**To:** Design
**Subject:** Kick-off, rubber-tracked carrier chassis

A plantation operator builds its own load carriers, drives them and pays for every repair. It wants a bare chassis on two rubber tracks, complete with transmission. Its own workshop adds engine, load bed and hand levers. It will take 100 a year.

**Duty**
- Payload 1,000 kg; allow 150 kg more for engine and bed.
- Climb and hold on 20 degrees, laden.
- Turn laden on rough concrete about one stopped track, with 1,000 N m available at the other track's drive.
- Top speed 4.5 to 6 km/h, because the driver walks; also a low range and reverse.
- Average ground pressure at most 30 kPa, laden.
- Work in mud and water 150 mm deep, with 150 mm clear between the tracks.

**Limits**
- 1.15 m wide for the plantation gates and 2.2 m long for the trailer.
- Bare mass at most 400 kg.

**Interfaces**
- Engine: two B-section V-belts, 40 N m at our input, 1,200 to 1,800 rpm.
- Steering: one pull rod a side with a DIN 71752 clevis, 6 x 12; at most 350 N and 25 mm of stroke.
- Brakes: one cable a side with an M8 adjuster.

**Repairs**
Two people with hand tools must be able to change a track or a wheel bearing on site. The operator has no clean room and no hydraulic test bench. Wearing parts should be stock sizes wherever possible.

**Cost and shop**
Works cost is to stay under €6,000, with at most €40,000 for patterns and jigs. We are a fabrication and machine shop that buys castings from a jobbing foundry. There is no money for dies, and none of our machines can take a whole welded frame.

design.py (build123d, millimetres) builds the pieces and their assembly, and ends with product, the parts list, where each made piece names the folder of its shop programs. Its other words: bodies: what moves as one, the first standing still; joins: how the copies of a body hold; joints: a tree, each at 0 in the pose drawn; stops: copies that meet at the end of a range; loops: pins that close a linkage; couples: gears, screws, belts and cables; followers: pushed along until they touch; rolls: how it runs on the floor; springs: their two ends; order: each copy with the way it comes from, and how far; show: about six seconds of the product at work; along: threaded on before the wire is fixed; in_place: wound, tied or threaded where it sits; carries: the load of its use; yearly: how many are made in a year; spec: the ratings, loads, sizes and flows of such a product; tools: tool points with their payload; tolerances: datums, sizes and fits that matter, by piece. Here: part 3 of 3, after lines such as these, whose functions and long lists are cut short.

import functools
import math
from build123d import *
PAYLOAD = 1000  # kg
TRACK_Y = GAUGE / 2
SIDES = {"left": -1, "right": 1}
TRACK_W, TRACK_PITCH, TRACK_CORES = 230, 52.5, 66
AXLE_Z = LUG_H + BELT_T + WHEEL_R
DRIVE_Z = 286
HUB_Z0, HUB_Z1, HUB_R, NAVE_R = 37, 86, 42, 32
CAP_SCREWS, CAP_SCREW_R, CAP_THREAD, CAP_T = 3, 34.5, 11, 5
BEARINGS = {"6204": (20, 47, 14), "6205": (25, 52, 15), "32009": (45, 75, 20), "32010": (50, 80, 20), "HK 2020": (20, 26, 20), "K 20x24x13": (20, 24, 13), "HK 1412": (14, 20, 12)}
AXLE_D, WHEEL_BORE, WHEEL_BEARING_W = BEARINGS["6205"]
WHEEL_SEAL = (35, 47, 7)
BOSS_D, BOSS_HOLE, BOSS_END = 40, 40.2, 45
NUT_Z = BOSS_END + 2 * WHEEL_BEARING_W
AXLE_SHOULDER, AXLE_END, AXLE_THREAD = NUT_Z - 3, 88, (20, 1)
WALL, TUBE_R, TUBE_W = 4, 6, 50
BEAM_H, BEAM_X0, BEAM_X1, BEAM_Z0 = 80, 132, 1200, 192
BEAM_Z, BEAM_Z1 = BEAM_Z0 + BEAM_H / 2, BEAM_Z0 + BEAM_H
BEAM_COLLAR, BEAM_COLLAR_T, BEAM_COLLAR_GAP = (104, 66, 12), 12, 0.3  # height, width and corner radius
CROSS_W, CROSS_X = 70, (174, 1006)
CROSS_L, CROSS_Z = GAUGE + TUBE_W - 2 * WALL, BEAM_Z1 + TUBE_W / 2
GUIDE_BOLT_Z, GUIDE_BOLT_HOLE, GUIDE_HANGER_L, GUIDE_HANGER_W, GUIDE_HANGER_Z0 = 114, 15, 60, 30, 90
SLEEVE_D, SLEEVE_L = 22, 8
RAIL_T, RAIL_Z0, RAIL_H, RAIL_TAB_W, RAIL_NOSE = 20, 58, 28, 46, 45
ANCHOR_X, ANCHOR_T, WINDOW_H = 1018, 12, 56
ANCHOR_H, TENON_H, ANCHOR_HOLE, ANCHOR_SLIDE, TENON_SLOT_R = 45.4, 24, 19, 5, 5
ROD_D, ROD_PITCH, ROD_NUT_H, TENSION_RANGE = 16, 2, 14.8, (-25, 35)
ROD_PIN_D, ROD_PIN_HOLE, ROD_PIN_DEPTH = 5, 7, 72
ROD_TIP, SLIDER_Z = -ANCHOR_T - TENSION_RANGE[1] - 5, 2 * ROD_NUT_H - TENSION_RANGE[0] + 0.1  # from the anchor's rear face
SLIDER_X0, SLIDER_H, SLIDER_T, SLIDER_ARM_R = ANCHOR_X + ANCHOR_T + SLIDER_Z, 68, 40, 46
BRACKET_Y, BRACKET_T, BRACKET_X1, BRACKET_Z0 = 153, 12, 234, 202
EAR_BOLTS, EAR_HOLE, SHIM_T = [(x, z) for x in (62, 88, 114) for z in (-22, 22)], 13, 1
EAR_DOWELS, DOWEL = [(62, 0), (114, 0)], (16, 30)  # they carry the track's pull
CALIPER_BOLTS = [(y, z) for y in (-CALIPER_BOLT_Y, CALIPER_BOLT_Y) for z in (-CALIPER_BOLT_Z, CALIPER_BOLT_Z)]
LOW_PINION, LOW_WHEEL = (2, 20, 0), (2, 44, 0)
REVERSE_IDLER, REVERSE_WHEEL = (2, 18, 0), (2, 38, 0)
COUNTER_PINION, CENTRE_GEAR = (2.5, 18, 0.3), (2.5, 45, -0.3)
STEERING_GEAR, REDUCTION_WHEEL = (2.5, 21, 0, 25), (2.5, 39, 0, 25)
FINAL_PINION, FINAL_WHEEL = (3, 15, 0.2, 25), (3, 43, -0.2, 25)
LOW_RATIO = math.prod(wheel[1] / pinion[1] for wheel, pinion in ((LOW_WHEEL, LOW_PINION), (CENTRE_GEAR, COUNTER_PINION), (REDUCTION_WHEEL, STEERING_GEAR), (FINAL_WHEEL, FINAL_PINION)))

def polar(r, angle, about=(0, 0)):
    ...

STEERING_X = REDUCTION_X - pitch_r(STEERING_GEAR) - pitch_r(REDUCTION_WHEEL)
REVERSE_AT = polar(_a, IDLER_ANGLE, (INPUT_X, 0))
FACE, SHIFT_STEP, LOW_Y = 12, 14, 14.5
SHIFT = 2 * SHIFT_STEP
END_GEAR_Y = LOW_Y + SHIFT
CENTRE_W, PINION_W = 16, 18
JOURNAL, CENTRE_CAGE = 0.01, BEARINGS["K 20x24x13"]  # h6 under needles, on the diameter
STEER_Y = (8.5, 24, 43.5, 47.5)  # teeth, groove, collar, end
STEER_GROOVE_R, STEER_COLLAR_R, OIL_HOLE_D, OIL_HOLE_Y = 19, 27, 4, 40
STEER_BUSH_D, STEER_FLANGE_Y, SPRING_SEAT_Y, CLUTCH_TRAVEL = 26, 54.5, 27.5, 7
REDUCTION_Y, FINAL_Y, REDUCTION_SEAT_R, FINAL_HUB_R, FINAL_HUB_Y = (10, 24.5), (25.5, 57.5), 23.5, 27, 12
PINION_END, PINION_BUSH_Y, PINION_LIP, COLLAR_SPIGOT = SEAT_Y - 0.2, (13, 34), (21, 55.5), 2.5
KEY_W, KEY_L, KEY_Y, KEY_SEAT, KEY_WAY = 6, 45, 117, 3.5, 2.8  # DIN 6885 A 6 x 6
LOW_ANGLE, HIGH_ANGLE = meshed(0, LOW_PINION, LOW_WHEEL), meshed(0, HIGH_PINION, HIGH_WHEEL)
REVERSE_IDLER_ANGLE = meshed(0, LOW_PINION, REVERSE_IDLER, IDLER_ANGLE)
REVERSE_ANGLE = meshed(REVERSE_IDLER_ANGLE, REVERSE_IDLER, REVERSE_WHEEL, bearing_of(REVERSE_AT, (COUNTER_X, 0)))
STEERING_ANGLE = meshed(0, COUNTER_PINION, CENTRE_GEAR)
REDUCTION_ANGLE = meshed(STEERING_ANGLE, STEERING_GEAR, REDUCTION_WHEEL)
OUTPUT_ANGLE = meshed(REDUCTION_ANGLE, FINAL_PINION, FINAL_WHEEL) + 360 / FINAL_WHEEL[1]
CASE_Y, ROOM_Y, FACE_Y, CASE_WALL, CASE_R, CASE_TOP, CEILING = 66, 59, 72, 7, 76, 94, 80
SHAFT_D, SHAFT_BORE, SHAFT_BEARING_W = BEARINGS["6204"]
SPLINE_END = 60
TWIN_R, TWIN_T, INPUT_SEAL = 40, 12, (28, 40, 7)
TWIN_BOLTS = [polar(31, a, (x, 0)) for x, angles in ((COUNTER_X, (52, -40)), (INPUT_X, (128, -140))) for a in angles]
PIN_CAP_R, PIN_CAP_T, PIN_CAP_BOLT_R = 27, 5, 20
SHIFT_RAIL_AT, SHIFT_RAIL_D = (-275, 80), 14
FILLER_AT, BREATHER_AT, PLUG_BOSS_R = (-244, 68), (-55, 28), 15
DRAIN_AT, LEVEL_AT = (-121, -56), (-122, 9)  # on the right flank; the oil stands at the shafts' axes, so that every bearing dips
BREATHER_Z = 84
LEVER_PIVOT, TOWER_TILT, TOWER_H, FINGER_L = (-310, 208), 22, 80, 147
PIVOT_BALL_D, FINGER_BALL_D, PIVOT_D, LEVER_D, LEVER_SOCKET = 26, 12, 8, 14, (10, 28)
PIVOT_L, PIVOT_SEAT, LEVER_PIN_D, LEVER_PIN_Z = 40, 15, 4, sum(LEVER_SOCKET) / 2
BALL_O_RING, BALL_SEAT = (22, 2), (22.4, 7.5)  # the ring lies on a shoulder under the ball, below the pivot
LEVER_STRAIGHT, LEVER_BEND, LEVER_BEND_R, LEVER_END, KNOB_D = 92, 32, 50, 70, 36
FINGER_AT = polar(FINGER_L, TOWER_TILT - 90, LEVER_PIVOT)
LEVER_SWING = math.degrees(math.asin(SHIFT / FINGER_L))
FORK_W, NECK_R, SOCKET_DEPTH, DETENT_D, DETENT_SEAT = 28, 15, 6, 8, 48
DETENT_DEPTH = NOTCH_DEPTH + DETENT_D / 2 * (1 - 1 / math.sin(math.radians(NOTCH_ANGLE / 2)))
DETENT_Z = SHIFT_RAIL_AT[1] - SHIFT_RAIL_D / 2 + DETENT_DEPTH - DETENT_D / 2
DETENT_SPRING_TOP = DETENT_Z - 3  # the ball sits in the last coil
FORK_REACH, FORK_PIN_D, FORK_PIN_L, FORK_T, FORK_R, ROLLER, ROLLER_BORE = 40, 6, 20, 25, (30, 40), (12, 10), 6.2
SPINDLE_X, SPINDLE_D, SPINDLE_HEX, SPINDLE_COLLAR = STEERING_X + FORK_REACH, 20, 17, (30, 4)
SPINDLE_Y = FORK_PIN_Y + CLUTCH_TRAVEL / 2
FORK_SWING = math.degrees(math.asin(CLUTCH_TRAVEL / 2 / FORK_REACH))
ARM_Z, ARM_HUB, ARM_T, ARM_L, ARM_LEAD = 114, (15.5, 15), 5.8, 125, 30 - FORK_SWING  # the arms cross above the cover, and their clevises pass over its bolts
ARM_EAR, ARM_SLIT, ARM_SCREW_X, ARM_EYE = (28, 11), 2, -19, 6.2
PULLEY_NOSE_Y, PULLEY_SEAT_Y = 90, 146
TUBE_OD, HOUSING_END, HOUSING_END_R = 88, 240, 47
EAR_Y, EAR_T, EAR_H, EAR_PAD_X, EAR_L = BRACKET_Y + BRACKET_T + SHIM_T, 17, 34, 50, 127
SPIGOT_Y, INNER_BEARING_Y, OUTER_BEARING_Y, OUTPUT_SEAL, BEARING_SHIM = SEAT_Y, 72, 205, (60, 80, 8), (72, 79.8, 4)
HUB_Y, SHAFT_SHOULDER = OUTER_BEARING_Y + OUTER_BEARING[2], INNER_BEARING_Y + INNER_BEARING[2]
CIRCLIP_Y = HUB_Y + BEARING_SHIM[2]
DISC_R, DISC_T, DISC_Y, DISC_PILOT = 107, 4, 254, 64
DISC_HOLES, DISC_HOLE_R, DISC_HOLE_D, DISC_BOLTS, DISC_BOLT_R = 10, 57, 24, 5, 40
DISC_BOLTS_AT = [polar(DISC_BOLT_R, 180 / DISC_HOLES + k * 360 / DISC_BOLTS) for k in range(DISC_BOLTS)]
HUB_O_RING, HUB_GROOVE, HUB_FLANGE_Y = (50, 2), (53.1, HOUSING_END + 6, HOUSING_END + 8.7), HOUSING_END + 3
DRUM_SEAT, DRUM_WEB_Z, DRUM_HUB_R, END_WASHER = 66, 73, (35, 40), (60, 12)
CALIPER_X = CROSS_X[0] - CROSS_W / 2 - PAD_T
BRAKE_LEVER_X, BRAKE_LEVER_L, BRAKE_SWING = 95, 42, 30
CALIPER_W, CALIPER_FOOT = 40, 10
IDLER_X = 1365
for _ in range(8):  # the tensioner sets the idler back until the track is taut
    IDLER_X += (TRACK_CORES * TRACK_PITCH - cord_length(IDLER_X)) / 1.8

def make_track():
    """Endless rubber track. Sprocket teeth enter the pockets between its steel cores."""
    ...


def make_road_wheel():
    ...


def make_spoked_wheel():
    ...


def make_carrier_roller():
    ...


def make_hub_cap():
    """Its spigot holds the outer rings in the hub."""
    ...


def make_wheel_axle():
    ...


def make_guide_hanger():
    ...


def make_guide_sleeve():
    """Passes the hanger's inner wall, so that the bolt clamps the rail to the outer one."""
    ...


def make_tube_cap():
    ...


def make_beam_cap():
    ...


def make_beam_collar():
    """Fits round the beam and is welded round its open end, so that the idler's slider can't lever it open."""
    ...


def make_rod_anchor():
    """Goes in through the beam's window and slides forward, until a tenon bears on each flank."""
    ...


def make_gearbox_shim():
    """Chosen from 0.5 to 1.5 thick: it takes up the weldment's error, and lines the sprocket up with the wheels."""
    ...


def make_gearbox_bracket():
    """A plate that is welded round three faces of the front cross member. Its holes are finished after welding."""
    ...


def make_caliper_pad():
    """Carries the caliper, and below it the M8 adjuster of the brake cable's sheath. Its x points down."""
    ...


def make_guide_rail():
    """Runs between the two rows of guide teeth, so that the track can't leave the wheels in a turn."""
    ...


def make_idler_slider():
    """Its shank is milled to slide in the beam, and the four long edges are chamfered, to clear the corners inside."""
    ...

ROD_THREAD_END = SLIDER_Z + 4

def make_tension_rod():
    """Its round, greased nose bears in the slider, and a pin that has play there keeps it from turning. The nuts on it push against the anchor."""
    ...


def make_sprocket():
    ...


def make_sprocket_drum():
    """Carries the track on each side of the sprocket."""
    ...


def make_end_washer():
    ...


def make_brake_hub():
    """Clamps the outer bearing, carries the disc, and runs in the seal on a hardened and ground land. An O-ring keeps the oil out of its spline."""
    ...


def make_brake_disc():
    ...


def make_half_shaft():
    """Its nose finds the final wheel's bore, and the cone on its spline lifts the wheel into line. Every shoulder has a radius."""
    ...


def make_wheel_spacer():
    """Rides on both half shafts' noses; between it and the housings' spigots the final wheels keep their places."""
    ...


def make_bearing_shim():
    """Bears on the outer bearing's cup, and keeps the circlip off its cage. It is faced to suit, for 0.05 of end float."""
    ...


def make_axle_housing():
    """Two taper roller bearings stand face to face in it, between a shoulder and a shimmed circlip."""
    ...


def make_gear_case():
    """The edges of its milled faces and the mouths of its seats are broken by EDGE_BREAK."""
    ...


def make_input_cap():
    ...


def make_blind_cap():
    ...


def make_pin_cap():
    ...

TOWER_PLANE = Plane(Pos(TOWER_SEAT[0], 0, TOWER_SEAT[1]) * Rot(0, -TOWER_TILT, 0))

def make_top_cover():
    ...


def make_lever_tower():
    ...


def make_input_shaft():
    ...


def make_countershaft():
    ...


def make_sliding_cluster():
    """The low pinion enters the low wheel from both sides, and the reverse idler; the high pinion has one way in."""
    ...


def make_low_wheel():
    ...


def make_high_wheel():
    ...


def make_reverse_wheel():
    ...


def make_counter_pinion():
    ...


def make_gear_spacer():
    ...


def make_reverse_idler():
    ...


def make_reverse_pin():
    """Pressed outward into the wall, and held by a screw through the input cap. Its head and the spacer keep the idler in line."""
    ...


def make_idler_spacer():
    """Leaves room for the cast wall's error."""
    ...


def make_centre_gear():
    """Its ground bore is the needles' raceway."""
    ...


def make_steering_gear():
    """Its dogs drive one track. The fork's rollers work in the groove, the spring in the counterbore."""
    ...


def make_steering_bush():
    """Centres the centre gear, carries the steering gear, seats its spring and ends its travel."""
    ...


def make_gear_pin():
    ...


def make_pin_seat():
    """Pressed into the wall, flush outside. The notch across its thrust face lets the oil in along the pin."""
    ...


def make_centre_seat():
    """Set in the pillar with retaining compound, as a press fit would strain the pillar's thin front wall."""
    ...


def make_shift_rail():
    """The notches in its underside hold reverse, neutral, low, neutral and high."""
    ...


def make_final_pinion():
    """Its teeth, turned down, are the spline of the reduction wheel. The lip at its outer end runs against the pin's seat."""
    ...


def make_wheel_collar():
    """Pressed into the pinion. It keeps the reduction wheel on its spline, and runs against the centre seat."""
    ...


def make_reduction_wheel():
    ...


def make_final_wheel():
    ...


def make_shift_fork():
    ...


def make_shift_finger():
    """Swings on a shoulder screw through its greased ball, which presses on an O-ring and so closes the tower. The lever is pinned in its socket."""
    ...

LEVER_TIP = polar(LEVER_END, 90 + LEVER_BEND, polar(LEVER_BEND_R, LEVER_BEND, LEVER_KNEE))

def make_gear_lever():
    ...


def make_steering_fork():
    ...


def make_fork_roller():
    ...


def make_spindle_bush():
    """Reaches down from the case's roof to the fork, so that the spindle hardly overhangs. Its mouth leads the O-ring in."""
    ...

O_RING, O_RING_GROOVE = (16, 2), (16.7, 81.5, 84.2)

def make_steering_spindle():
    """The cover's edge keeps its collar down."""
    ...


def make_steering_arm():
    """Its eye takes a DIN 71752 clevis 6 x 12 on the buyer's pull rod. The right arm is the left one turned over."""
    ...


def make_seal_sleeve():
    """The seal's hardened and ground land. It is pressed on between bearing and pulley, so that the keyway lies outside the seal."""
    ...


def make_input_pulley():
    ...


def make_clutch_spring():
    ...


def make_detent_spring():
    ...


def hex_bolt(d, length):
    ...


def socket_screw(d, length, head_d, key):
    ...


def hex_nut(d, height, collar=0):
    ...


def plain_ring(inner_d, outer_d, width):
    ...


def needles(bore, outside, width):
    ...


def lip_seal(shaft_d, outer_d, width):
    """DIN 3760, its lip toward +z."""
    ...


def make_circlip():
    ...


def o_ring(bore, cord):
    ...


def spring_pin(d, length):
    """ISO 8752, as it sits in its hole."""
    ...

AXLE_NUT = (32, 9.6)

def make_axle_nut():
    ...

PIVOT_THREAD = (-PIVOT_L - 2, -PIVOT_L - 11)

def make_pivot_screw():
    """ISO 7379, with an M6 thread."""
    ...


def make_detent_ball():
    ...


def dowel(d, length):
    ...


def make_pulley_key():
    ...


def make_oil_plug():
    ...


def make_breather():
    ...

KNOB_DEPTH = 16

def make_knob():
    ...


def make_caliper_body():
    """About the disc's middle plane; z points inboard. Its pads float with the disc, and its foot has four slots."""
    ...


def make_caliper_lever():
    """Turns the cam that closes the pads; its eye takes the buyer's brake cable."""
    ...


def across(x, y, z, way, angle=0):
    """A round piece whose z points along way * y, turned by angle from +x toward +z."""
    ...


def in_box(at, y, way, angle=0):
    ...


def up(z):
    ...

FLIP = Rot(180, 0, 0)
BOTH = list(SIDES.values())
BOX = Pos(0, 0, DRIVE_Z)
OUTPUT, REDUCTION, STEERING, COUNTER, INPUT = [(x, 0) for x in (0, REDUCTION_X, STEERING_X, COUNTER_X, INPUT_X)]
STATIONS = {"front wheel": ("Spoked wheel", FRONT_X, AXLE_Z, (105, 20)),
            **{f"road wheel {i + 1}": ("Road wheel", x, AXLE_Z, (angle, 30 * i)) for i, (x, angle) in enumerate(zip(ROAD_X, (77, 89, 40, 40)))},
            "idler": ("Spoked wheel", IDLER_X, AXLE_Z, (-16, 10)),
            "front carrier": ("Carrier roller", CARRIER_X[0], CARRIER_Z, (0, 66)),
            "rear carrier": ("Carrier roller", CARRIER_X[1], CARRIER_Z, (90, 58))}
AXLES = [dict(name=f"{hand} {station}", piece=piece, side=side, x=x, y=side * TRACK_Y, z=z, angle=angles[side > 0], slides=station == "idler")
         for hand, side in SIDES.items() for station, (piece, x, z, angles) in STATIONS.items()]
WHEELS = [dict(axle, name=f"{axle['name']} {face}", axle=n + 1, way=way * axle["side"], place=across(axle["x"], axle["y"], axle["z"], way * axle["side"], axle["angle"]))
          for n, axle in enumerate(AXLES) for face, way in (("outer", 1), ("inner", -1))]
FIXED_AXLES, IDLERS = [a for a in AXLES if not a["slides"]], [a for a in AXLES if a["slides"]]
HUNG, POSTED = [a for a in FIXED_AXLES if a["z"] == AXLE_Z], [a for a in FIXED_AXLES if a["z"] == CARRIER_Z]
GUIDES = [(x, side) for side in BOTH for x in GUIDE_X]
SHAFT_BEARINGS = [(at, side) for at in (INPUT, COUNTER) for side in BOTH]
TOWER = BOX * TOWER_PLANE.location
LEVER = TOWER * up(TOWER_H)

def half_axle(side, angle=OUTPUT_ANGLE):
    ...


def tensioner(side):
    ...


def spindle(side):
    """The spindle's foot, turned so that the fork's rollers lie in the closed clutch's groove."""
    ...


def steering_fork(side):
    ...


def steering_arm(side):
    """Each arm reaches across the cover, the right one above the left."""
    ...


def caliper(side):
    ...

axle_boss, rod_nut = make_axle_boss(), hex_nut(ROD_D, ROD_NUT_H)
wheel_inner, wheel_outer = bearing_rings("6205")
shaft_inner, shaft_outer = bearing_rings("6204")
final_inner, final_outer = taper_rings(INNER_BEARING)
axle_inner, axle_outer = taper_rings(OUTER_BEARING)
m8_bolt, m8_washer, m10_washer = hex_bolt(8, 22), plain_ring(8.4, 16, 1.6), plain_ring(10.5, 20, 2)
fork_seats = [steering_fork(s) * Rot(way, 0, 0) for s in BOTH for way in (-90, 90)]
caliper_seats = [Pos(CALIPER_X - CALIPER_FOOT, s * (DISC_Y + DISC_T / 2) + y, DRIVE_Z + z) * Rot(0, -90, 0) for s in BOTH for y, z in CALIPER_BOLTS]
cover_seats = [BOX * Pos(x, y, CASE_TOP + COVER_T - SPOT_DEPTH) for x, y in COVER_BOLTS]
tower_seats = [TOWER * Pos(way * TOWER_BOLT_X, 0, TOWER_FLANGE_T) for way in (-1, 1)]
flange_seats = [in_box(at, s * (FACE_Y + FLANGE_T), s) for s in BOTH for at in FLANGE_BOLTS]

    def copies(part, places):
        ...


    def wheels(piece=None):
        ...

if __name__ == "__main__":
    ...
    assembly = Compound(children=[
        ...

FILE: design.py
        *copies(make_guide_hanger(), [Pos(x, s * (TRACK_Y + RAIL_T / 2 + WALL - GUIDE_HANGER_W / 2), GUIDE_BOLT_Z) * Rot(0, 0, 90 - 90 * s) for x, s in GUIDES]),  # Guide hanger
        *copies(axle_boss, [across(a["x"], a["y"], a["z"], 1) for a in HUNG + POSTED + IDLERS]),  # Axle boss
        *copies(make_tube_cap(), [across(x, s * CROSS_L / 2, CROSS_Z, s) for x in CROSS_X for s in BOTH]),  # Tube cap
        *copies(make_beam_cap(), [Pos(BEAM_X0, s * TRACK_Y, BEAM_Z) * Rot(0, -90, 0) for s in BOTH]),  # Beam cap
        *copies(make_beam_collar(), [Pos(BEAM_X1, s * TRACK_Y, BEAM_Z - BEAM_COLLAR_GAP) * Rot(0, -90, 0) for s in BOTH]),  # Beam collar
        *copies(make_rod_anchor(), [tensioner(s) * up(-ANCHOR_T) * Rot(0, 0, 90 + 90 * s) for s in BOTH]),  # Rod anchor
        *copies(make_gearbox_bracket(), [in_box(OUTPUT, y, -1) for y in (-BRACKET_Y, BRACKET_Y + BRACKET_T)]),  # Gearbox bracket
        *copies(make_caliper_pad(), [Pos(CALIPER_X, s * (DISC_Y + DISC_T / 2), DRIVE_Z) * Rot(0, 90, 0) for s in BOTH]),  # Caliper pad
        *copies(make_guide_rail(), [across(0, s * TRACK_Y + RAIL_T / 2, 0, -1) for s in BOTH]),  # Guide rail
        *copies(socket_screw(14, 55, 21, 12), [across(x, s * TRACK_Y, GUIDE_BOLT_Z, s) * up(RAIL_T / 2 + WALL + 2.5) for x, s in GUIDES]),  # Guide bolt
        *copies(plain_ring(15, 28, 2.5), [across(x, s * TRACK_Y, GUIDE_BOLT_Z, s) * up(RAIL_T / 2 + WALL) for x, s in GUIDES]),  # Guide washer
        *copies(make_guide_sleeve(), [across(x, s * TRACK_Y, GUIDE_BOLT_Z, -s) * up(RAIL_T / 2) for x, s in GUIDES]),  # Guide sleeve
        *copies(hex_nut(14, 12.8, 4.2), [across(x, s * TRACK_Y, GUIDE_BOLT_Z, -s) * up(RAIL_T / 2 + SLEEVE_L) for x, s in GUIDES]),  # Guide nut
        *copies(make_idler_slider(), [across(IDLER_X, s * TRACK_Y, AXLE_Z, -1) for s in BOTH]),  # Idler slider
        *copies(make_tension_rod(), [tensioner(s) for s in BOTH]),  # Tension rod
        *copies(spring_pin(ROD_PIN_D, 36), [across(SLIDER_X0 + ROD_PIN_DEPTH, s * TRACK_Y, BEAM_Z, s) for s in BOTH]),  # Rod pin
        *copies(rod_nut, [tensioner(s) for s in BOTH]),  # Tension nut
        *copies(rod_nut, [tensioner(s) * up(ROD_NUT_H) for s in BOTH]),  # Lock nut
        *copies(make_wheel_axle(), [across(a["x"], a["y"], a["z"], 1) for a in AXLES]),  # Wheel axle
        *copies(make_road_wheel(), wheels("Road wheel")),  # Road wheel
        *copies(make_spoked_wheel(), wheels("Spoked wheel")),  # Spoked wheel
        *copies(make_carrier_roller(), wheels("Carrier roller")),  # Carrier roller
        *copies(lip_seal(*WHEEL_SEAL), [w * up(HUB_Z0 + 0.8) for w in wheels()]),  # Wheel seal
        *copies(wheel_inner, [w * up(BOSS_END + k * WHEEL_BEARING_W) for w in wheels() for k in (0, 1)]),  # Wheel bearing inner ring
        *copies(wheel_outer, [w * up(BOSS_END + k * WHEEL_BEARING_W) for w in wheels() for k in (0, 1)]),  # Wheel bearing outer ring
        *copies(make_axle_nut(), [w * up(NUT_Z) for w in wheels()]),  # Axle nut
        *copies(make_hub_cap(), wheels()),  # Hub cap
        *copies(hex_bolt(6, 14), [w * Pos(*polar(CAP_SCREW_R, k * 360 / CAP_SCREWS), HUB_Z1 + CAP_T) for w in wheels() for k in range(CAP_SCREWS)]),  # Cap screw
        *copies(make_track(), [Pos(0, s * TRACK_Y, 0) for s in BOTH]),  # Track
        BOX * make_gear_case(),  # Gear case-1
        *copies(make_final_wheel(), [half_axle(s) for s in BOTH]),  # Final wheel
        half_axle(-1) * make_wheel_spacer(),  # Wheel spacer-1
        *copies(make_final_pinion(), [in_box(REDUCTION, 0, s, REDUCTION_ANGLE) for s in BOTH]),  # Final pinion
        *copies(make_reduction_wheel(), [in_box(REDUCTION, 0, s, REDUCTION_ANGLE) for s in BOTH]),  # Reduction wheel
        *copies(make_wheel_collar(), [in_box(REDUCTION, 0, s) for s in BOTH]),  # Wheel collar
        *copies(needles(*BEARINGS["HK 2020"]), [in_box(REDUCTION, s * y, s) for s in BOTH for y in PINION_BUSH_Y]),  # Pinion bush
        *copies(make_gear_pin(), [in_box(at, 0, 1) for at in (REDUCTION, STEERING)]),  # Gear pin
        *copies(make_pin_seat(), [in_box(at, 0, s) for at in (REDUCTION, STEERING) for s in BOTH]),  # Pin seat
        in_box(REDUCTION, 0, 1) * make_centre_seat(),  # Centre seat-1
        in_box(STEERING, 0, -1, STEERING_ANGLE) * make_centre_gear(),  # Centre gear-1
        in_box(STEERING, CENTRE_CAGE[2] / 2, -1) * needles(*CENTRE_CAGE),  # Centre bush-1
        *copies(make_steering_gear(), [in_box(STEERING, 0, s, STEERING_ANGLE) for s in BOTH]),  # Steering gear
        *copies(make_steering_bush(), [in_box(STEERING, 0, s) for s in BOTH]),  # Steering bush
        *copies(make_clutch_spring(), [in_box(STEERING, s * SPRING_SEAT_Y, s) for s in BOTH]),  # Clutch spring
        in_box(COUNTER, 0, -1) * make_countershaft(),  # Countershaft-1
        in_box(COUNTER, -SPLINE_END, 1, REVERSE_ANGLE) * make_reverse_wheel(),  # Reverse wheel-1

        in_box(COUNTER, -PINION_W / 2, -1, LOW_ANGLE) * make_low_wheel(),  # Low wheel-1
        in_box(COUNTER, PINION_W / 2, -1) * make_counter_pinion(),  # Counter pinion-1
        in_box(COUNTER, PINION_W / 2 + 0.2, 1) * make_gear_spacer(),  # Gear spacer-1
        in_box(COUNTER, SPLINE_END, -1, HIGH_ANGLE) * make_high_wheel(),  # High wheel-1
        in_box(INPUT, 0, -1) * make_input_shaft(),  # Input shaft-1
        in_box(INPUT, 0, -1) * make_sliding_cluster(),  # Sliding cluster-1
        in_box(REVERSE_AT, -END_GEAR_Y, -1, REVERSE_IDLER_ANGLE) * make_reverse_idler(),  # Reverse idler-1
        in_box(REVERSE_AT, -END_GEAR_Y, -1) * needles(*BEARINGS["HK 1412"]),  # Idler bush-1
        in_box(REVERSE_AT, 0, -1) * make_reverse_pin(),  # Reverse pin-1
        in_box(REVERSE_AT, 0, -1) * make_idler_spacer(),  # Idler spacer-1
        *copies(shaft_inner, [in_box(at, s * SPLINE_END, s) for at, s in SHAFT_BEARINGS]),  # Shaft bearing inner ring
        *copies(shaft_outer, [in_box(at, s * SPLINE_END, s) for at, s in SHAFT_BEARINGS]),  # Shaft bearing outer ring
        in_box(INPUT, 0, -1) * make_seal_sleeve(),  # Seal sleeve-1
        in_box(OUTPUT, -FACE_Y, -1) * make_input_cap(),  # Input cap-1
        in_box(OUTPUT, FACE_Y, 1) * make_blind_cap(),  # Blind cap-1
        in_box(INPUT, -FACE_Y - TWIN_T, 1) * lip_seal(*INPUT_SEAL),  # Input seal-1
        *copies(m8_bolt, [in_box(at, s * (FACE_Y + TWIN_T), s) for s in BOTH for at in TWIN_BOLTS]),  # Bearing cap bolt
        in_box(REVERSE_AT, -FACE_Y - TWIN_T, -1) * hex_bolt(6, 20),  # Idler screw-1
        *copies(make_pin_cap(), [in_box(STEERING, s * FACE_Y, s) for s in BOTH]),  # Pin cap
        *copies(hex_bolt(6, 16), [in_box((STEERING_X + way * PIN_CAP_BOLT_R, 0), s * (FACE_Y + PIN_CAP_T), s) for s in BOTH for way in (-1, 1)]),  # Pin cap bolt
        *copies(make_oil_plug(), [in_box(FILLER_AT, -FACE_Y, -1), in_box(DRAIN_AT, FACE_Y, 1), in_box(LEVEL_AT, FACE_Y, 1)]),  # Oil plug
        BOX * Pos(*BREATHER_AT, BREATHER_Z - 1) * make_breather(),  # Breather-1
        in_box(SHIFT_RAIL_AT, 0, -1) * make_shift_rail(),  # Shift rail-1
        in_box(OUTPUT, 0, -1) * make_shift_fork(),  # Shift fork-1
        BOX * Pos(SHIFT_RAIL_AT[0], 0, DETENT_Z) * make_detent_ball(),  # Detent ball-1
        BOX * Pos(SHIFT_RAIL_AT[0], 0, DETENT_SEAT) * make_detent_spring(),  # Detent spring-1
        *copies(make_steering_fork(), [steering_fork(s) for s in BOTH]),  # Steering fork
        *copies(dowel(FORK_PIN_D, FORK_PIN_L), [seat * up(FORK_R[1] - FORK_PIN_L) for seat in fork_seats]),  # Fork pin
        *copies(make_fork_roller(), [seat * up(STEER_GROOVE_R + 0.5) for seat in fork_seats]),  # Fork roller
        *copies(make_spindle_bush(), [spindle(s) for s in BOTH]),  # Spindle bush
        *copies(make_steering_spindle(), [spindle(s) for s in BOTH]),  # Steering spindle
        *copies(o_ring(*O_RING), [spindle(s) * up(sum(O_RING_GROOVE[1:]) / 2) for s in BOTH]),  # Spindle O-ring
        *copies(make_steering_arm(), [steering_arm(s) for s in BOTH]),  # Steering arm
        *copies(socket_screw(6, 20, 10, 5), [steering_arm(s) * Pos(ARM_SCREW_X, -ARM_EAR[1], ARM_HUB[1] / 2) * Rot(90, 0, 0) for s in BOTH]),  # Arm screw
        BOX * make_top_cover(),  # Top cover-1
        *copies(m8_washer, cover_seats),  # Cover washer
        *copies(m8_bolt, [seat * up(1.6) for seat in cover_seats]),  # Cover bolt
        TOWER * make_lever_tower(),  # Lever tower-1
        *copies(m8_washer, tower_seats),  # Tower washer
        *copies(m8_bolt, [seat * up(1.6) for seat in tower_seats]),  # Tower bolt
        LEVER * make_shift_finger(),  # Shift finger-1
        LEVER * Rot(0, 90, 0) * up(PIVOT_L - PIVOT_SEAT) * make_pivot_screw(),  # Pivot screw-1
        LEVER * up(BALL_O_RING[1] / 2 - BALL_SEAT[1]) * o_ring(*BALL_O_RING),  # Ball O-ring-1
        LEVER * make_gear_lever(),  # Gear lever-1
        LEVER * up(LEVER_PIN_Z) * Rot(0, 90, 0) * spring_pin(LEVER_PIN_D, 20),  # Lever pin-1
        LEVER * Pos(LEVER_TIP[0], 0, LEVER_TIP[1]) * Rot(0, -LEVER_BEND, 0) * make_knob(),  # Knob-1
        in_box(INPUT, 0, -1) * make_input_pulley(),  # Input pulley-1
        in_box(INPUT, -KEY_Y, -1) * Pos(SHAFT_D / 2 - KEY_SEAT, 0, 0) * make_pulley_key(),  # Pulley key-1
        in_box(INPUT, -PULLEY_SEAT_Y, -1) * plain_ring(8.4, 23, 4),  # Pulley washer-1
        in_box(INPUT, -PULLEY_SEAT_Y - 4, -1) * m8_bolt,  # Pulley bolt-1
        *copies(make_axle_housing(), [half_axle(s, 0) for s in BOTH]),  # Axle housing
        *copies(m10_washer, flange_seats),  # Flange washer
        *copies(hex_bolt(10, 25), [seat * up(2) for seat in flange_seats]),  # Flange bolt
        *copies(make_gearbox_shim(), [in_box(OUTPUT, s * (EAR_Y - SHIM_T), s) for s in BOTH]),  # Gearbox shim
        *copies(socket_screw(12, 30, 18, 10), [in_box(at, s * (EAR_Y + EAR_T), s) for s in BOTH for at in EAR_BOLTS]),  # Mounting screw
        *copies(dowel(*DOWEL), [in_box(at, s * BRACKET_Y, s) for s in BOTH for at in EAR_DOWELS]),  # Mounting dowel
        *copies(make_half_shaft(), [half_axle(s) for s in BOTH]),  # Half shaft
        *copies(final_inner, [half_axle(s) * up(INNER_BEARING_Y) for s in BOTH]),  # Final bearing inner ring
        *copies(final_outer, [half_axle(s) * up(INNER_BEARING_Y) for s in BOTH]),  # Final bearing outer ring
        *copies(axle_inner, [half_axle(s) * up(HUB_Y) * FLIP for s in BOTH]),  # Axle bearing inner ring
        *copies(axle_outer, [half_axle(s) * up(HUB_Y) * FLIP for s in BOTH]),  # Axle bearing outer ring
        *copies(make_bearing_shim(), [half_axle(s) * up(HUB_Y) for s in BOTH]),  # Bearing shim
        *copies(make_circlip(), [half_axle(s) * up(CIRCLIP_Y) for s in BOTH]),  # Circlip
        *copies(lip_seal(*OUTPUT_SEAL), [half_axle(s) * up(HOUSING_END) * FLIP for s in BOTH]),  # Axle seal
        *copies(make_brake_hub(), [half_axle(s) for s in BOTH]),  # Brake hub
        *copies(o_ring(*HUB_O_RING), [half_axle(s) * up(sum(HUB_GROOVE[1:]) / 2) for s in BOTH]),  # Hub O-ring
        *copies(make_brake_disc(), [half_axle(s) * up(DISC_Y) for s in BOTH]),  # Brake disc
        *copies(socket_screw(8, 14, 13, 6), [half_axle(s) * Pos(*at, DISC_Y + DISC_T) for s in BOTH for at in DISC_BOLTS_AT]),  # Disc screw
        *copies(make_caliper_body(), [caliper(s) for s in BOTH]),  # Caliper body
        *copies(make_caliper_lever(), [caliper(s) * Pos(BRAKE_LEVER_X, 0, 0) * Rot(0, 0, 75 * s) for s in BOTH]),  # Caliper lever
        *copies(m10_washer, caliper_seats),  # Caliper washer
        *copies(socket_screw(10, 25, 16, 8), [seat * up(2) for seat in caliper_seats]),  # Caliper screw
        *copies(make_sprocket(), [in_box(OUTPUT, s * TRACK_Y, s, OUTPUT_ANGLE) for s in BOTH]),  # Sprocket
        *copies(make_sprocket_drum(), [in_box(OUTPUT, s * TRACK_Y, way * s, OUTPUT_ANGLE) for s in BOTH for way in (1, -1)]),  # Sprocket drum
        *copies(make_end_washer(), [half_axle(s) * up(TRACK_Y + DRUM_SEAT) for s in BOTH]),  # End washer
        *copies(hex_bolt(16, 40), [half_axle(s) * up(TRACK_Y + DRUM_SEAT + END_WASHER[1]) for s in BOTH]),  # End bolt
    ])


# ---------------------------------------------------------------- the product
def names(piece, *numbers):
    return [f"{piece}-{n}" for n in numbers]


def every(piece, count):
    return names(piece, *range(1, count + 1))


def share(piece, n, count):
    """The nth set of count copies."""
    return names(piece, *range((n - 1) * count + 1, n * count + 1))


def made(material, finish, *pieces, **more):
    return {piece: {"folder": piece.lower().replace(" ", "_"), "material": material, "finish": finish, **more} for piece in pieces}


def bought(name, finish, *pieces, **more):
    return {piece: {"bought": name, "finish": finish, **more} for piece in pieces}


def thread(male, d, pitch, start, end):
    return {"male": male, "d": d, "pitch": pitch, "from": list(start), "to": list(end)}


def put(copies, way, travel, **more):
    return {"put": [copies] if isinstance(copies, str) else copies, "from": list(way), "travel": travel, **more}


def lower(copy, *moves):
    """Into the gear case through its top; the moves lead from the piece's place to below the opening."""
    return {"put": [copy], "path": [*map(list, moves), [0, 0, 200]]}


def group(name, first, *steps):
    return {"group": name, "steps": [{"put": [first] if isinstance(first, str) else first}, *steps]}


def hinge(name, at, on="frame", axis=(0, 1, 0), **more):
    return {"name": name, "type": "hinge", "on": on, "moves": name, "at": list(at), "axis": list(axis), **more}


def slide(name, at, on, axis, travel, **more):
    return {"name": name, "type": "slide", "on": on, "moves": name, "at": list(at), "axis": list(axis), "range": list(travel), **more}


def gears(follows, drive, wheel, pinion, *between):
    return {"follows": follows, "drive": drive, "ratio": -pinion[1] / wheel[1], "between": list(between)}


def shaft_point(at, y=0):
    return at[0], y, DRIVE_Z + at[1]


BLACK, CREAM, GREY = "#141516 paint", "#e3dcc0 paint", "#4b4c42 paint"
S235, S355, C45, CASE_STEEL = "mild steel S235", "structural steel S355", "steel C45", "case-hardening steel 16MnCr5"
FINAL_BEARING, AXLE_BEARING, BEARING_STEEL = "taper roller bearing 32009 X, 45 x 75 x 20", "taper roller bearing 32010 X, 50 x 80 x 20", "bearing steel 100Cr6"
CALIPER = "floating mechanical disc brake caliper, cable-worked, for a 4 mm disc"
PIECES = {
    **made(S355, BLACK, "Side beam", "Beam collar", "Cross member", "Wheel hanger", "Carrier post", "Guide hanger", "Axle boss", "Rod anchor", "Gearbox bracket", "Guide rail", "Idler slider", "End washer"),
    **made(S235, BLACK, "Tube cap", "Beam cap", "Caliper pad"),
    **made("galvanised steel DX51D", "zinc steel", "Gearbox shim"),
    **made("alloy steel 42CrMo4", BLACK, "Sprocket"),
    **made(C45, "blackened steel", "Brake hub", "Shift finger", "Gear lever"),
    **made(C45, "zinc steel", "Tension rod", "Guide sleeve"),
    **made(C45, "steel", "Gear spacer", "Idler spacer", "Wheel collar", "Steering fork", "Wheel spacer", "Bearing shim"),
    **made(C45, CREAM, "Steering arm"),
    **made("alloy steel 42CrMo4", CREAM, "Steering spindle"),
    **made("alloy steel 42CrMo4", "steel", "Half shaft", "Wheel axle", "Pin seat", "Centre seat", "Seal sleeve"),
    **made("ductile iron", BLACK, "Road wheel"),
    **made("ductile iron", GREY, "Spoked wheel"),
    **made("ductile iron", CREAM, "Axle housing"),
    **made("cast iron", BLACK, "Carrier roller", "Sprocket drum", "Hub cap"),
    **made("cast iron", CREAM, "Gear case", "Top cover", "Lever tower"),
    **made("cast iron", "#958c6c paint", "Input pulley"),
    **made("cast iron", "steel", "Shift fork"),
    **made(S235, CREAM, "Input cap", "Blind cap", "Pin cap"),
    **made("stainless steel 420", "stainless steel", "Brake disc"),
    **made(CASE_STEEL, "steel", "Input shaft", "Countershaft", "Sliding cluster", "Low wheel", "High wheel", "Reverse wheel", "Reverse idler", "Reverse pin", "Counter pinion", "Centre gear",
           "Steering gear", "Reduction wheel", "Final pinion", "Final wheel", "Gear pin", "Shift rail", "Fork roller"),
    **made("phosphor bronze", "bronze", "Steering bush", "Spindle bush"),
    **made("spring steel", "steel", "Clutch spring", "Detent spring"),
    **bought(f"rubber track {TRACK_W} x {TRACK_PITCH} x {TRACK_CORES}, steel cords and cores", "black rubber", "Track", material="rubber NR", grams=38000),
    **bought("BEARING 6205", "steel", "Wheel bearing inner ring", "Wheel bearing outer ring"),  # sealed on both sides and greased for life
    **bought("BEARING 6204", "steel", "Shaft bearing inner ring", "Shaft bearing outer ring"),
    **bought(FINAL_BEARING, "steel", "Final bearing inner ring", material=BEARING_STEEL, grams=220),
    **bought(FINAL_BEARING, "steel", "Final bearing outer ring", material=BEARING_STEEL, grams=120),
    **bought(AXLE_BEARING, "steel", "Axle bearing inner ring", material=BEARING_STEEL, grams=240),
    **bought(AXLE_BEARING, "steel", "Axle bearing outer ring", material=BEARING_STEEL, grams=130),
    **bought("shaft seal DIN 3760 35 x 47 x 7", "black rubber", "Wheel seal", material="rubber NBR", grams=8),
    **bought("shaft seal DIN 3760 AS 28 x 40 x 7, with dust lip", "black rubber", "Input seal", material="rubber NBR", grams=7),
    **bought("shaft seal DIN 3760 AS 60 x 80 x 8, with dust lip", "black rubber", "Axle seal", material="rubber NBR", grams=35),
    **bought("drawn cup needle bearing HK 2020, 20 x 26 x 20", "steel", "Pinion bush", material=BEARING_STEEL, grams=24),
    **bought("needle roller and cage K 20 x 24 x 13", "steel", "Centre bush", material=BEARING_STEEL, grams=9),
    **bought("drawn cup needle bearing HK 1412, 14 x 20 x 12", "steel", "Idler bush", material=BEARING_STEEL, grams=11),
    **bought(CALIPER, BLACK, "Caliper body", material="ductile iron", grams=740),
    **bought(CALIPER, "zinc steel", "Caliper lever", material=S235, grams=70),
    **bought("circlip DIN 472 80 x 2.5", "blackened steel", "Circlip", material="spring steel", grams=22, flexible=True),
    **bought("spring pin ISO 8752 5 x 36", "blackened steel", "Rod pin", material="spring steel", grams=3.5),
    **bought("spring pin ISO 8752 4 x 20", "blackened steel", "Lever pin", material="spring steel", grams=1.3),
    **bought("hardened dowel pin ISO 8734 6 x 20", "steel", "Fork pin", material=BEARING_STEEL, grams=4.4),
    **bought("hardened dowel pin ISO 8734 16 x 30", "steel", "Mounting dowel", material=BEARING_STEEL, grams=47),
    **bought("shoulder screw ISO 7379 8 x 40, M6", "blackened steel", "Pivot screw", material="alloy steel 42CrMo4", grams=23, threads=[thread(True, 6, 1, *[(0, 0, z) for z in PIVOT_THREAD])]),
    **bought("self-locking bearing nut GUK 20 x 1", "zinc steel", "Axle nut", material=C45, grams=30, threads=[thread(False, *AXLE_THREAD, (0, 0, 0), (0, 0, AXLE_NUT[1]))]),
    **bought("parallel key DIN 6885 A 6 x 6 x 45", "steel", "Pulley key", material=C45, grams=12),
    **bought("hardened washer DIN 6340 8.4 x 23 x 4", "blackened steel", "Pulley washer", material=C45, grams=11),
    **bought("screw plug DIN 910 M16 x 1.5 with sealing ring", CREAM, "Oil plug", material=S235, grams=38, threads=[thread(True, 16, 1.5, (0, 0, 0), (0, 0, -12))]),
    **bought("breather plug M12", "#c0202c plastic", "Breather", material="PA6", grams=5, threads=[thread(True, 12, 1.75, (0, 0, 0), (0, 0, -10))]),
    **bought("ball knob DIN 319, 36 mm, M14 x 1.5", "black plastic", "Knob", material="bakelite", grams=30, threads=[thread(False, LEVER_D, 1.5, (0, 0, 1 - KNOB_DEPTH), (0, 0, 2))]),
    **bought("ORING 16x2", "black rubber", "Spindle O-ring", material="rubber NBR"),
    **bought("ORING 50x2", "black rubber", "Hub O-ring", material="rubber NBR"),
    **bought("ORING 22x2", "black rubber", "Ball O-ring", material="rubber NBR"),
    **bought("BALL 8", "steel", "Detent ball"),
    **bought("ISO4762 M14x55", "blackened steel", "Guide bolt"),
    **bought("ISO7089 M14", "zinc steel", "Guide washer"),
    **bought("ISO7040 M14", "zinc steel", "Guide nut"),
    **bought("ISO4032 M16", "zinc steel", "Tension nut", "Lock nut"),
    **bought("ISO4762 M6x20", CREAM, "Arm screw"),
    **bought("ISO4017 M6x14", "zinc steel", "Cap screw"),
    **bought("ISO4017 M6x16", CREAM, "Pin cap bolt"),
    **bought("ISO4017 M6x20", CREAM, "Idler screw"),
    **bought("ISO7089 M8", CREAM, "Cover washer", "Tower washer"),
    **bought("ISO7089 M10", CREAM, "Flange washer"),
    **bought("ISO4017 M8x22", "zinc steel", "Pulley bolt"),
    **bought("ISO4017 M8x22", CREAM, "Bearing cap bolt", "Cover bolt", "Tower bolt"),
    **bought("ISO4017 M10x25", CREAM, "Flange bolt"),
    **bought("ISO4762 M12x30", "blackened steel", "Mounting screw"),  # class 10.9, drawn to 100 N m
    **bought("ISO4017 M16x40", BLACK, "End bolt"),
    **bought("ISO4762 M8x14", "blackened steel", "Disc screw"),
    **bought("ISO7089 M10", "zinc steel", "Caliper washer"),
    **bought("ISO4762 M10x25", "blackened steel", "Caliper screw"),  # class 10.9, drawn tight with the brake applied
}
PIECES["Tension rod"]["threads"] = [thread(True, ROD_D, ROD_PITCH, (0, 0, ROD_TIP), (0, 0, ROD_THREAD_END))]
PIECES["Wheel axle"]["threads"] = [thread(True, *AXLE_THREAD, (0, 0, way * AXLE_END), (0, 0, way * (NUT_Z - 1))) for way in BOTH]
# Every screw in a tapped hole goes in with medium thread locker, which also seals the holes that open into the oil room.
# Liquid gasket seals the cover, the axle housings and all caps. The case takes SAE 90 oil up to its level plug.

XP, XM, ZP, ZM = (1, 0, 0), (-1, 0, 0), (0, 0, 1), (0, 0, -1)
YP, YM = (0, 1, 0), (0, -1, 0)
TOWER_AXIS, PIVOT_AXIS = tuple(TOWER_PLANE.z_dir), tuple(TOWER_PLANE.x_dir)
BODIES, JOINTS, JOINS, COUPLES, FOLLOWERS, STOPS, SPRINGS = {"frame": []}, [], [], [], [], [], []

# The frame is one MIG weldment.
WELDING = []
for n, side in enumerate(BOTH, 1):
    beam, out = f"Side beam-{n}", (0, side, 0)
    hangers, posts, guides = share("Wheel hanger", n, 5), share("Carrier post", n, 2), share("Guide hanger", n, 4)
    bosses = share("Axle boss", n, 5) + share("Axle boss", n + 5, 2)
    JOINS += [[piece, beam, "weld"] for piece in (*hangers, *posts, *guides, f"Beam cap-{n}", f"Beam collar-{n}", f"Rod anchor-{n}", *every("Cross member", 2))]
    JOINS += [[boss, holder, "weld"] for boss, holder in zip(bosses, hangers + posts)]
    JOINS += [[f"Tube cap-{n + 2 * k}", f"Cross member-{k + 1}", "weld"] for k in (0, 1)]
    JOINS += [[f"{piece}-{n}", "Cross member-1", "weld"] for piece in ("Gearbox bracket", "Caliper pad")]
    WELDING.append(group(f"side frame {n}", beam, put(f"Beam collar-{n}", XP, 20), put(hangers + guides, ZM, 30), put(posts, ZP, 30), put(bosses, out, 100), put(f"Beam cap-{n}", XM, 20),
                         {"put": [f"Rod anchor-{n}"], "path": [[ANCHOR_SLIDE, 0, 0], [80 * way for way in out]]}))
WELDING += [put(["@side frame 1"], ZP, 10), put(every("Cross member", 2), ZP, 100), put(["@side frame 2"], ZM, 150), put(names("Tube cap", 1, 3), YM, 20), put(names("Tube cap", 2, 4), YP, 20),
            put(every("Gearbox bracket", 2), ZM, 60), put(every("Caliper pad", 2), XM, 20)]

# Tensioners and guide rails. The track's pull keeps the tension nut on the anchor; with the track off, the slider draws out.
FITTING = []
for n, (hand, side) in enumerate(SIDES.items(), 1):
    tension, nuts, out, at = f"{hand} tension", f"{hand} tension nuts", (0, side, 0), (ANCHOR_X + ANCHOR_T, side * TRACK_Y, BEAM_Z)
    slider, rod, pin, boss = f"Idler slider-{n}", f"Tension rod-{n}", f"Rod pin-{n}", f"Axle boss-{len(FIXED_AXLES) + n}"
    BODIES[tension] = [slider, boss, rod, pin]
    BODIES[nuts] = [f"Tension nut-{n}", f"Lock nut-{n}"]
    turns = [-360 * travel / ROD_PITCH for travel in TENSION_RANGE[::-1]]
    JOINTS += [slide(tension, (SLIDER_X0, *at[1:]), "frame", XP, TENSION_RANGE), hinge(nuts, at, tension, XP, type="screw", pitch=ROD_PITCH, range=turns)]
    FOLLOWERS.append({"joint": tension, "between": [f"Tension nut-{n}", f"Rod anchor-{n}"], "toward": -1})
    STOPS.append({"joint": nuts, "at": turns[1], "between": [f"Lock nut-{n}", slider]})
    JOINS += [[boss, slider, "weld"], [pin, rod, "press"]]
    FITTING += [group(f"tensioner {n}", slider, put(boss, out, 80), put(rod, XM, 90), put(pin, out, 45), put(f"Lock nut-{n}", XM, 90), put(f"Tension nut-{n}", XM, 75)),
                put(f"@tensioner {n}", XP, 240), put(f"Guide rail-{n}", ZM, 80),
                put(share("Guide washer", n, 4), out, 20), put(share("Guide bolt", n, 4), out, 70), put(share("Guide sleeve", n, 4), (0, -side, 0), 40), put(share("Guide nut", n, 4), (0, -side, 0), 40)]
FITTING += [put(share("Wheel axle", n, len(STATIONS)), (0, side, 0), 150) for n, side in enumerate(BOTH, 1)]

# Each wheel turns by itself, driven by the track. The inner wheels are fitted before the tracks, the outer ones after them.
OUTER_WHEELS = []
for n, wheel in enumerate(WHEELS, 1):
    number = sum(w["piece"] == wheel["piece"] for w in WHEELS[:n])
    copy, seal, name, out = f"{wheel['piece']}-{number}", f"Wheel seal-{n}", wheel["name"], (0, wheel["way"], 0)
    hand, track = wheel["name"].split()[0], 1 + (wheel["side"] > 0)
    inner, outer = share("Wheel bearing inner ring", n, 2), share("Wheel bearing outer ring", n, 2)
    carrier = f"{hand} tension" if wheel["slides"] else "frame"
    wheel["copy"] = copy
    BODIES[name] = [copy, seal, *outer, f"Hub cap-{n}", *share("Cap screw", n, CAP_SCREWS)]
    BODIES[carrier] += [*inner, f"Axle nut-{n}"] + [f"Wheel axle-{wheel['axle']}"] * (n % 2)
    JOINTS.append(hinge(name, (wheel["x"], wheel["y"] + wheel["way"] * (BOSS_END + WHEEL_BEARING_W), wheel["z"]), carrier))
    COUPLES.append({"follows": name, "drive": f"{hand} sprocket", "between": [copy, f"Sprocket-{track}"], "belt": f"Track-{track}"})
    JOINS += [[piece, copy, "press"] for piece in (seal, *outer)]
    steps = OUTER_WHEELS if wheel["way"] == wheel["side"] else FITTING
    steps += [group(name, copy, put(seal, (0, -wheel["way"], 0), 20), *[put(list(rings), out, 50) for rings in zip(inner, outer)]), put(f"@{name}", out, 90)]
# An axle turns in its boss until both nuts are tight, so the inner nut is held while the outer one is drawn up; the caps go on last.
for piece, count in (("Axle nut", 1), ("Hub cap", 1), ("Cap screw", CAP_SCREWS)):
    for steps, face in ((FITTING if piece == "Axle nut" else OUTER_WHEELS, -1), (OUTER_WHEELS, 1)):
        steps += [put([copy for n, w in enumerate(WHEELS, 1) if (w["side"], w["way"]) == (side, face * side) for copy in share(piece, n, count)], (0, face * side, 0), 25) for side in BOTH]

# The gear train, in low gear with both clutches closed.
BODIES.update({
    "input": ["Input shaft-1", "Seal sleeve-1", "Input pulley-1", "Pulley key-1", "Pulley washer-1", "Pulley bolt-1", *share("Shaft bearing inner ring", 1, 2)],
    "cluster": ["Sliding cluster-1"],
    "countershaft": ["Countershaft-1", "Reverse wheel-1", "Low wheel-1", "Counter pinion-1", "Gear spacer-1", "High wheel-1", *share("Shaft bearing inner ring", 2, 2)],
    "reverse idler": ["Reverse idler-1", "Idler bush-1"],
    "centre gear": ["Centre gear-1", "Centre bush-1", *every("Steering bush", 2), *every("Clutch spring", 2)],
    "gear lever": ["Shift finger-1", "Gear lever-1", "Lever pin-1", "Knob-1"],
    "shift fork": ["Shift fork-1", "Detent spring-1"],
    "detent": ["Detent ball-1"]})
JOINTS += [hinge("input", shaft_point(INPUT)), hinge("countershaft", shaft_point(COUNTER)), hinge("centre gear", shaft_point(STEERING)),
           hinge("reverse idler", shaft_point(REVERSE_AT, -END_GEAR_Y - FACE / 2)),
           hinge("gear lever", shaft_point(LEVER_PIVOT), axis=PIVOT_AXIS, range=[-LEVER_SWING, LEVER_SWING], holds_by=["Detent ball-1", "Shift rail-1"]),
           slide("shift fork", shaft_point(SHIFT_RAIL_AT), "frame", YP, (-SHIFT, SHIFT)),
           slide("cluster", shaft_point(INPUT), "input", YP, (-SHIFT, SHIFT)),
           slide("detent", shaft_point((SHIFT_RAIL_AT[0], DETENT_Z)), "shift fork", ZP, (-DETENT_DEPTH - 0.2, 0))]
COUPLES += [gears("countershaft", "input", LOW_WHEEL, LOW_PINION, "Low wheel-1", "Sliding cluster-1"),
            gears("reverse idler", "countershaft", REVERSE_IDLER, REVERSE_WHEEL, "Reverse idler-1", "Reverse wheel-1"),
            gears("centre gear", "countershaft", CENTRE_GEAR, COUNTER_PINION, "Centre gear-1", "Counter pinion-1")]
FOLLOWERS.append({"joint": "detent", "between": ["Detent ball-1", "Shift rail-1"], "toward": 1})
SPRINGS.append({"copy": "Detent spring-1", "from": ["shift fork", shaft_point((SHIFT_RAIL_AT[0], DETENT_SEAT))], "to": ["detent", shaft_point((SHIFT_RAIL_AT[0], DETENT_SPRING_TOP))]})
STOPS += [{"joint": "shift fork", "at": way * SHIFT, "between": ["Shift fork-1", "Gear case-1"]} for way in BOTH]
JOINS += [[piece, "Gear case-1", "press"] for piece in ("Reverse pin-1", "Shift rail-1", *every("Pin seat", 4), *every("Spindle bush", 2))] + [["Centre seat-1", "Gear case-1", "glue"]]
JOINS += [[f"Gear pin-{n}", f"Pin seat-{2 * n}", "press"] for n in (1, 2)]
JOINS += [["Lever pin-1", piece, "press"] for piece in ("Shift finger-1", "Gear lever-1")] + [["Seal sleeve-1", "Input shaft-1", "press"]]
JOINS += [["Idler bush-1", "Reverse idler-1", "press"], ["Input seal-1", "Input cap-1", "press"]]
JOINS += [[ring_copy, shaft, "press"] for n, shaft in enumerate(("Input shaft-1", "Countershaft-1"), 1) for ring_copy in share("Shaft bearing inner ring", n, 2)]

GROUPS, AXLE_STEPS, DRIVE_STEPS, DRUM_STEPS = [], {}, [], []
for n, (hand, side) in enumerate(SIDES.items(), 1):
    clutch, arm, reduction, sprocket, brake = [f"{hand} {name}" for name in ("clutch", "steering", "reduction", "sprocket", "brake")]
    out, back = (0, side, 0), (0, -side, 0)
    pins, rollers, bushes, dowels = [share(piece, n, 2) for piece in ("Fork pin", "Fork roller", "Pinion bush", "Mounting dowel")]

    def own(*pieces, number=n):
        return [f"{piece}-{number}" for piece in pieces]

    BODIES.update({
        clutch: own("Steering gear"),
        arm: own("Steering spindle", "Steering fork", "Steering arm", "Arm screw", "Spindle O-ring") + pins + rollers,
        reduction: own("Final pinion", "Reduction wheel", "Wheel collar") + bushes,
        sprocket: own("Half shaft", "Final wheel", "Final bearing inner ring", "Axle bearing inner ring", "Brake hub", "Hub O-ring", "Brake disc", "Sprocket", "End washer", "End bolt")
        + share("Sprocket drum", n, 2) + share("Disc screw", n, DISC_BOLTS) + ["Wheel spacer-1"] * (side < 0),
        brake: own("Caliper lever")})
    JOINTS += [slide(clutch, shaft_point(STEERING, side * STEER_Y[1]), "centre gear", out, (0, CLUTCH_TRAVEL)),
               hinge(arm, (SPINDLE_X, side * SPINDLE_Y, DRIVE_Z + CASE_TOP), axis=(0, 0, -side), range=[0, 2 * FORK_SWING]),
               hinge(reduction, shaft_point(REDUCTION, side * FINAL_Y[0])), hinge(sprocket, shaft_point(OUTPUT, side * OUTER_BEARING_Y)),
               hinge(brake, shaft_point((BRAKE_LEVER_X, 0), side * (DISC_Y - CALIPER_W / 2)), axis=YM, range=[0, BRAKE_SWING], holds_by="hand")]
    COUPLES += [gears(reduction, "centre gear", REDUCTION_WHEEL, STEERING_GEAR, *own("Reduction wheel", "Steering gear")),
                gears(sprocket, reduction, FINAL_WHEEL, FINAL_PINION, *own("Final wheel", "Final pinion"))]
    FOLLOWERS.append({"joint": clutch, "between": [f"Steering gear-{n}", rollers[0]], "toward": -1})
    STOPS.append({"joint": clutch, "at": CLUTCH_TRAVEL, "between": own("Steering gear", "Steering bush")})
    SPRINGS.append({"copy": f"Clutch spring-{n}", "from": ["centre gear", shaft_point(STEERING, side * STEER_FLANGE_Y)], "to": [clutch, shaft_point(STEERING, side * SPRING_SEAT_Y)]})
    JOINS += [[piece, f"Final pinion-{n}", "press"] for piece in bushes + own("Wheel collar")] + [[pin, f"Steering fork-{n}", "press"] for pin in pins]
    JOINS += [[pin, piece, "press"] for pin in dowels for piece in own("Gearbox bracket", "Axle housing")] + [own("Steering arm", "Steering spindle") + ["clamp"]]
    JOINS += [[piece, f"Half shaft-{n}", "press"] for piece in own("Final bearing inner ring", "Axle bearing inner ring")] + [own("Axle seal", "Axle housing") + ["press"]]
    GROUPS += [group(reduction, f"Final pinion-{n}", put(bushes[1], back, 50), put(bushes[0], back, 30), put(f"Reduction wheel-{n}", back, 35), put(f"Wheel collar-{n}", back, 15)),
               group(f"brake hub {n}", f"Brake hub-{n}", put(f"Hub O-ring-{n}", back, 10)),
               group(f"fork {n}", f"Steering fork-{n}", put(rollers, XM, 30), put(pins[0], ZP, 25), put(pins[1], ZM, 25)),
               group(clutch, f"Steering gear-{n}", put(f"Clutch spring-{n}", out, 30), put(f"Steering bush-{n}", out, 60), put(f"@fork {n}", XP, 60)),
               group(f"spindle {n}", f"Steering spindle-{n}", put(f"Spindle O-ring-{n}", ZM, 60)),
               group(f"half shaft {n}", f"Half shaft-{n}", put(own("Final bearing inner ring", "Final bearing outer ring"), back, 100), put(own("Axle bearing inner ring", "Axle bearing outer ring"), out, 270))]
    AXLE_STEPS[hand] = [put(f"Axle housing-{n}", out, 30), put(share("Flange washer", n, 6), out, 30), put(share("Flange bolt", n, 6), out, 30), put(f"@half shaft {n}", out, 250),
                        *[put(piece, out, 260) for piece in own("Bearing shim", "Circlip", "Axle seal")]]
    DRIVE_STEPS += [put(f"Gearbox shim-{n}", ZP, 80), put(share("Mounting screw", n, len(EAR_BOLTS)), out, 35), put(dowels, out, 35),
                    put(f"@brake hub {n}", out, 260), put(f"Brake disc-{n}", out, 230), put(share("Disc screw", n, DISC_BOLTS), out, 20), put(own("Caliper body", "Caliper lever"), ZP, 100),
                    *[put(share(piece, n, len(CALIPER_BOLTS)), XM, 28) for piece in ("Caliper washer", "Caliper screw")], put(f"Sprocket drum-{2 * n}", out, 160), put(f"Sprocket-{n}", out, 160)]
    DRUM_STEPS += [put(f"Sprocket drum-{2 * n - 1}", out, 160), put(f"End washer-{n}", out, 20), put(f"End bolt-{n}", out, 45)]

# The gears go in from the rear to the front, but the countershaft's last, each moved along into mesh; the shafts follow from the side.
# The half shafts go in while the case is open and its front is empty, so that a hand can turn their wheels.
FINAL_WHEELS = {hand: lower(f"Final wheel-{n}", (-172, 0, 0), (0, -side * 25, 0), (-42, 0, 13)) for n, (hand, side) in enumerate(SIDES.items(), 1)}
GEARBOX = group(
    "gearbox", "Gear case-1", put("Centre seat-1", YP, 100), put(names("Pin seat", 1, 3), YM, 20),
    FINAL_WHEELS["left"], *AXLE_STEPS["left"], put("Wheel spacer-1", YP, 100), FINAL_WHEELS["right"],
    *[lower(f"@{hand} reduction", (-140, 0, 0), (0, -side * 25, 0)) for hand, side in SIDES.items()], put("@gear pin 1", YP, 150), *AXLE_STEPS["right"],
    lower("@left clutch", (-72, 0, 0), (0, 25, 0)), lower("@right clutch", (-72, 0, 0), (0, -25, 0)),
    {"put": ["@centre gear"], "path": [[-25, 0, 0], [-25, 0, 14], [0, 0, 200]], "aside": {f"Steering gear-{n}": [0, side * (CLUTCH_TRAVEL - 1), 0] for n, side in enumerate(BOTH, 1)}},
    put("@gear pin 2", YP, 150), put(every("Spindle bush", 2), ZP, 50), put(["@spindle 1", "@spindle 2"], ZP, 70),
    lower("@reverse idler", (0, 40, 0), (20, 0, 0)),
    lower("@cluster", (36, 0, 0)), put("Shift rail-1", YM, 150, aside={"Detent ball-1": [0, 0, -DETENT_DEPTH - 0.1]}), put("Input shaft-1", YM, 150),
    lower("Reverse wheel-1", (0, 18, 0), (4.5, 0, 0), (14, 0, 40)), lower("Low wheel-1", (4, 0, 0), (0, 0, 30), (16, 0, 22)),
    lower("Counter pinion-1", (0, 33, 0)), lower("High wheel-1", (7, 0, 0), (0, -17, 0)), lower("Gear spacer-1", (0, 0, 25), (25, 0, 0)), put("Countershaft-1", YM, 150),
    *[put([f"Shaft bearing inner ring-{k}", f"Shaft bearing outer ring-{k}"], (0, side, 0), 100) for k, (_, side) in enumerate(SHAFT_BEARINGS, 1)],
    put("Seal sleeve-1", YM, 80), put(["@input cap", "Pin cap-1"], YM, 80), put(["Blind cap-1", "Pin cap-2"], YP, 20),
    *[put(share("Bearing cap bolt", n, 4) + share("Pin cap bolt", n, 2) + [f"Oil plug-{n}"], (0, side, 0), 25) for n, side in enumerate(BOTH, 1)],
    put("Idler screw-1", YM, 25), put("Oil plug-3", YP, 25), put(["Top cover-1", "Breather-1"], ZP, 30), put(every("Cover washer", 6), ZP, 25), put(every("Cover bolt", 6), ZP, 25),
    *[step for n, side in enumerate(BOTH, 1) for step in (put(f"Steering arm-{n}", ZP, 25), put(f"Arm screw-{n}", (*polar(1, -side * ARM_LEAD), 0), 25))],
    put("Lever tower-1", TOWER_AXIS, 20), put(every("Tower washer", 2), TOWER_AXIS, 22), put(every("Tower bolt", 2), TOWER_AXIS, 24), put("Ball O-ring-1", TOWER_AXIS, 25),
    put("Shift finger-1", TOWER_AXIS, 170), put("Pivot screw-1", PIVOT_AXIS, 55), put("Gear lever-1", TOWER_AXIS, 25), put("Lever pin-1", PIVOT_AXIS, 25),
    put("Knob-1", (-math.sin(math.radians(TOWER_TILT + LEVER_BEND)), 0, math.cos(math.radians(TOWER_TILT + LEVER_BEND))), 20),
    put("Pulley key-1", XP, 10), put("Input pulley-1", YM, 80), put("Pulley washer-1", YM, 15), put("Pulley bolt-1", YM, 25))
GROUPS += [group(f"gear pin {n}", f"Gear pin-{n}", put(f"Pin seat-{2 * n}", YP, 20)) for n in (1, 2)]
GROUPS += [group("centre gear", "Centre gear-1", put("Centre bush-1", YM, 20)), group("input cap", "Input cap-1", put("Input seal-1", YM, 15)),
           group("reverse idler", "Reverse idler-1", put("Idler bush-1", YM, 15), put("Reverse pin-1", YP, 35), put("Idler spacer-1", YM, 20)),
           group("cluster", "Shift fork-1", put("Detent spring-1", ZP, 50), put("Detent ball-1", ZP, 30), put("Sliding cluster-1", (0.7, 0, -0.7), 70))]

product = {
    "name": "Rubber-tracked carrier chassis",
    "yearly": 100,
    "pieces": PIECES,
    "bodies": BODIES,
    "joins": JOINS,
    "joints": JOINTS,
    "stops": STOPS,
    "couples": COUPLES,
    "followers": FOLLOWERS,
    "springs": SPRINGS,
    "loops": [{"between": ["shift fork", "gear lever"], "type": "slot", "at": shaft_point(FINGER_AT), "axis": PIVOT_AXIS, "along": TOWER_AXIS},
              {"between": ["shift fork", "cluster"], "at": shaft_point(INPUT), "axis": YP}],
    # The chassis is sold without an engine, so it has no drives, cables or boards; the buyer's V-belts turn the pulley.
    # With the frame on stands and the idlers run forward, each track is hooked over its sprocket and worked round the inner wheels.
    "order": [*WELDING, *FITTING, *GROUPS, GEARBOX, put("@gearbox", XM, 200), *DRIVE_STEPS, {"put": every("Track", 2), "in_place": "wound"}, *DRUM_STEPS, *OUTER_WHEELS],
    "rolls": {"along": XM, "wheels": [[w["name"], w["copy"]] for w in WHEELS if w["name"].endswith("road wheel 2 outer")], "driven_by": "left road wheel 2 outer"},
    # The housings' ears lie on one flat bar while their flanges are bolted. The dowel holes are reamed through ear and bracket once the gearbox is screwed on.
    "tolerances": {"together": [["Axle housing", "Gearbox bracket"]]},
    "carries": [{"on": every("Cross member", 2), "newtons": 9.81 * PAYLOAD}],
    "tools": [{"on": "Cross member-1", "at": [CROSS_X[0], 0, CROSS_Z + TUBE_W / 2], "payload_kg": PAYLOAD / 4}, {"on": "Cross member-2", "at": [CROSS_X[1], 0, CROSS_Z + TUBE_W / 2], "payload_kg": 3 * PAYLOAD / 4}],
    "show": [{"move": {"gear lever": LEVER_SWING}, "seconds": 0.4}, {"move": {"gear lever": -LEVER_SWING}, "seconds": 0.6}, {"move": {"gear lever": 0}, "seconds": 0.4},
             {"move": {"input": -360 * LOW_RATIO}, "seconds": 3, "steady": True},
             {"move": {"left steering": 2 * FORK_SWING, "left brake": 25}, "seconds": 0.6},
             {"move": {"left steering": 0, "left brake": 0, "right steering": 2 * FORK_SWING, "right brake": 25}, "seconds": 0.6},
             {"move": {"right steering": 0, "right brake": 0}, "seconds": 0.4}],
    "spec": {"grams": 330000,
             "work": [{"drive": "input", "by": "motor", "out": "left sprocket", "travel": 360 / LOW_RATIO, "newtons": 1000000, "rated": 40000}],
             "loads": [{"joint": "left sprocket", "newton_metres": 1000}, {"joint": "input", "newton_metres": 40}]},
}
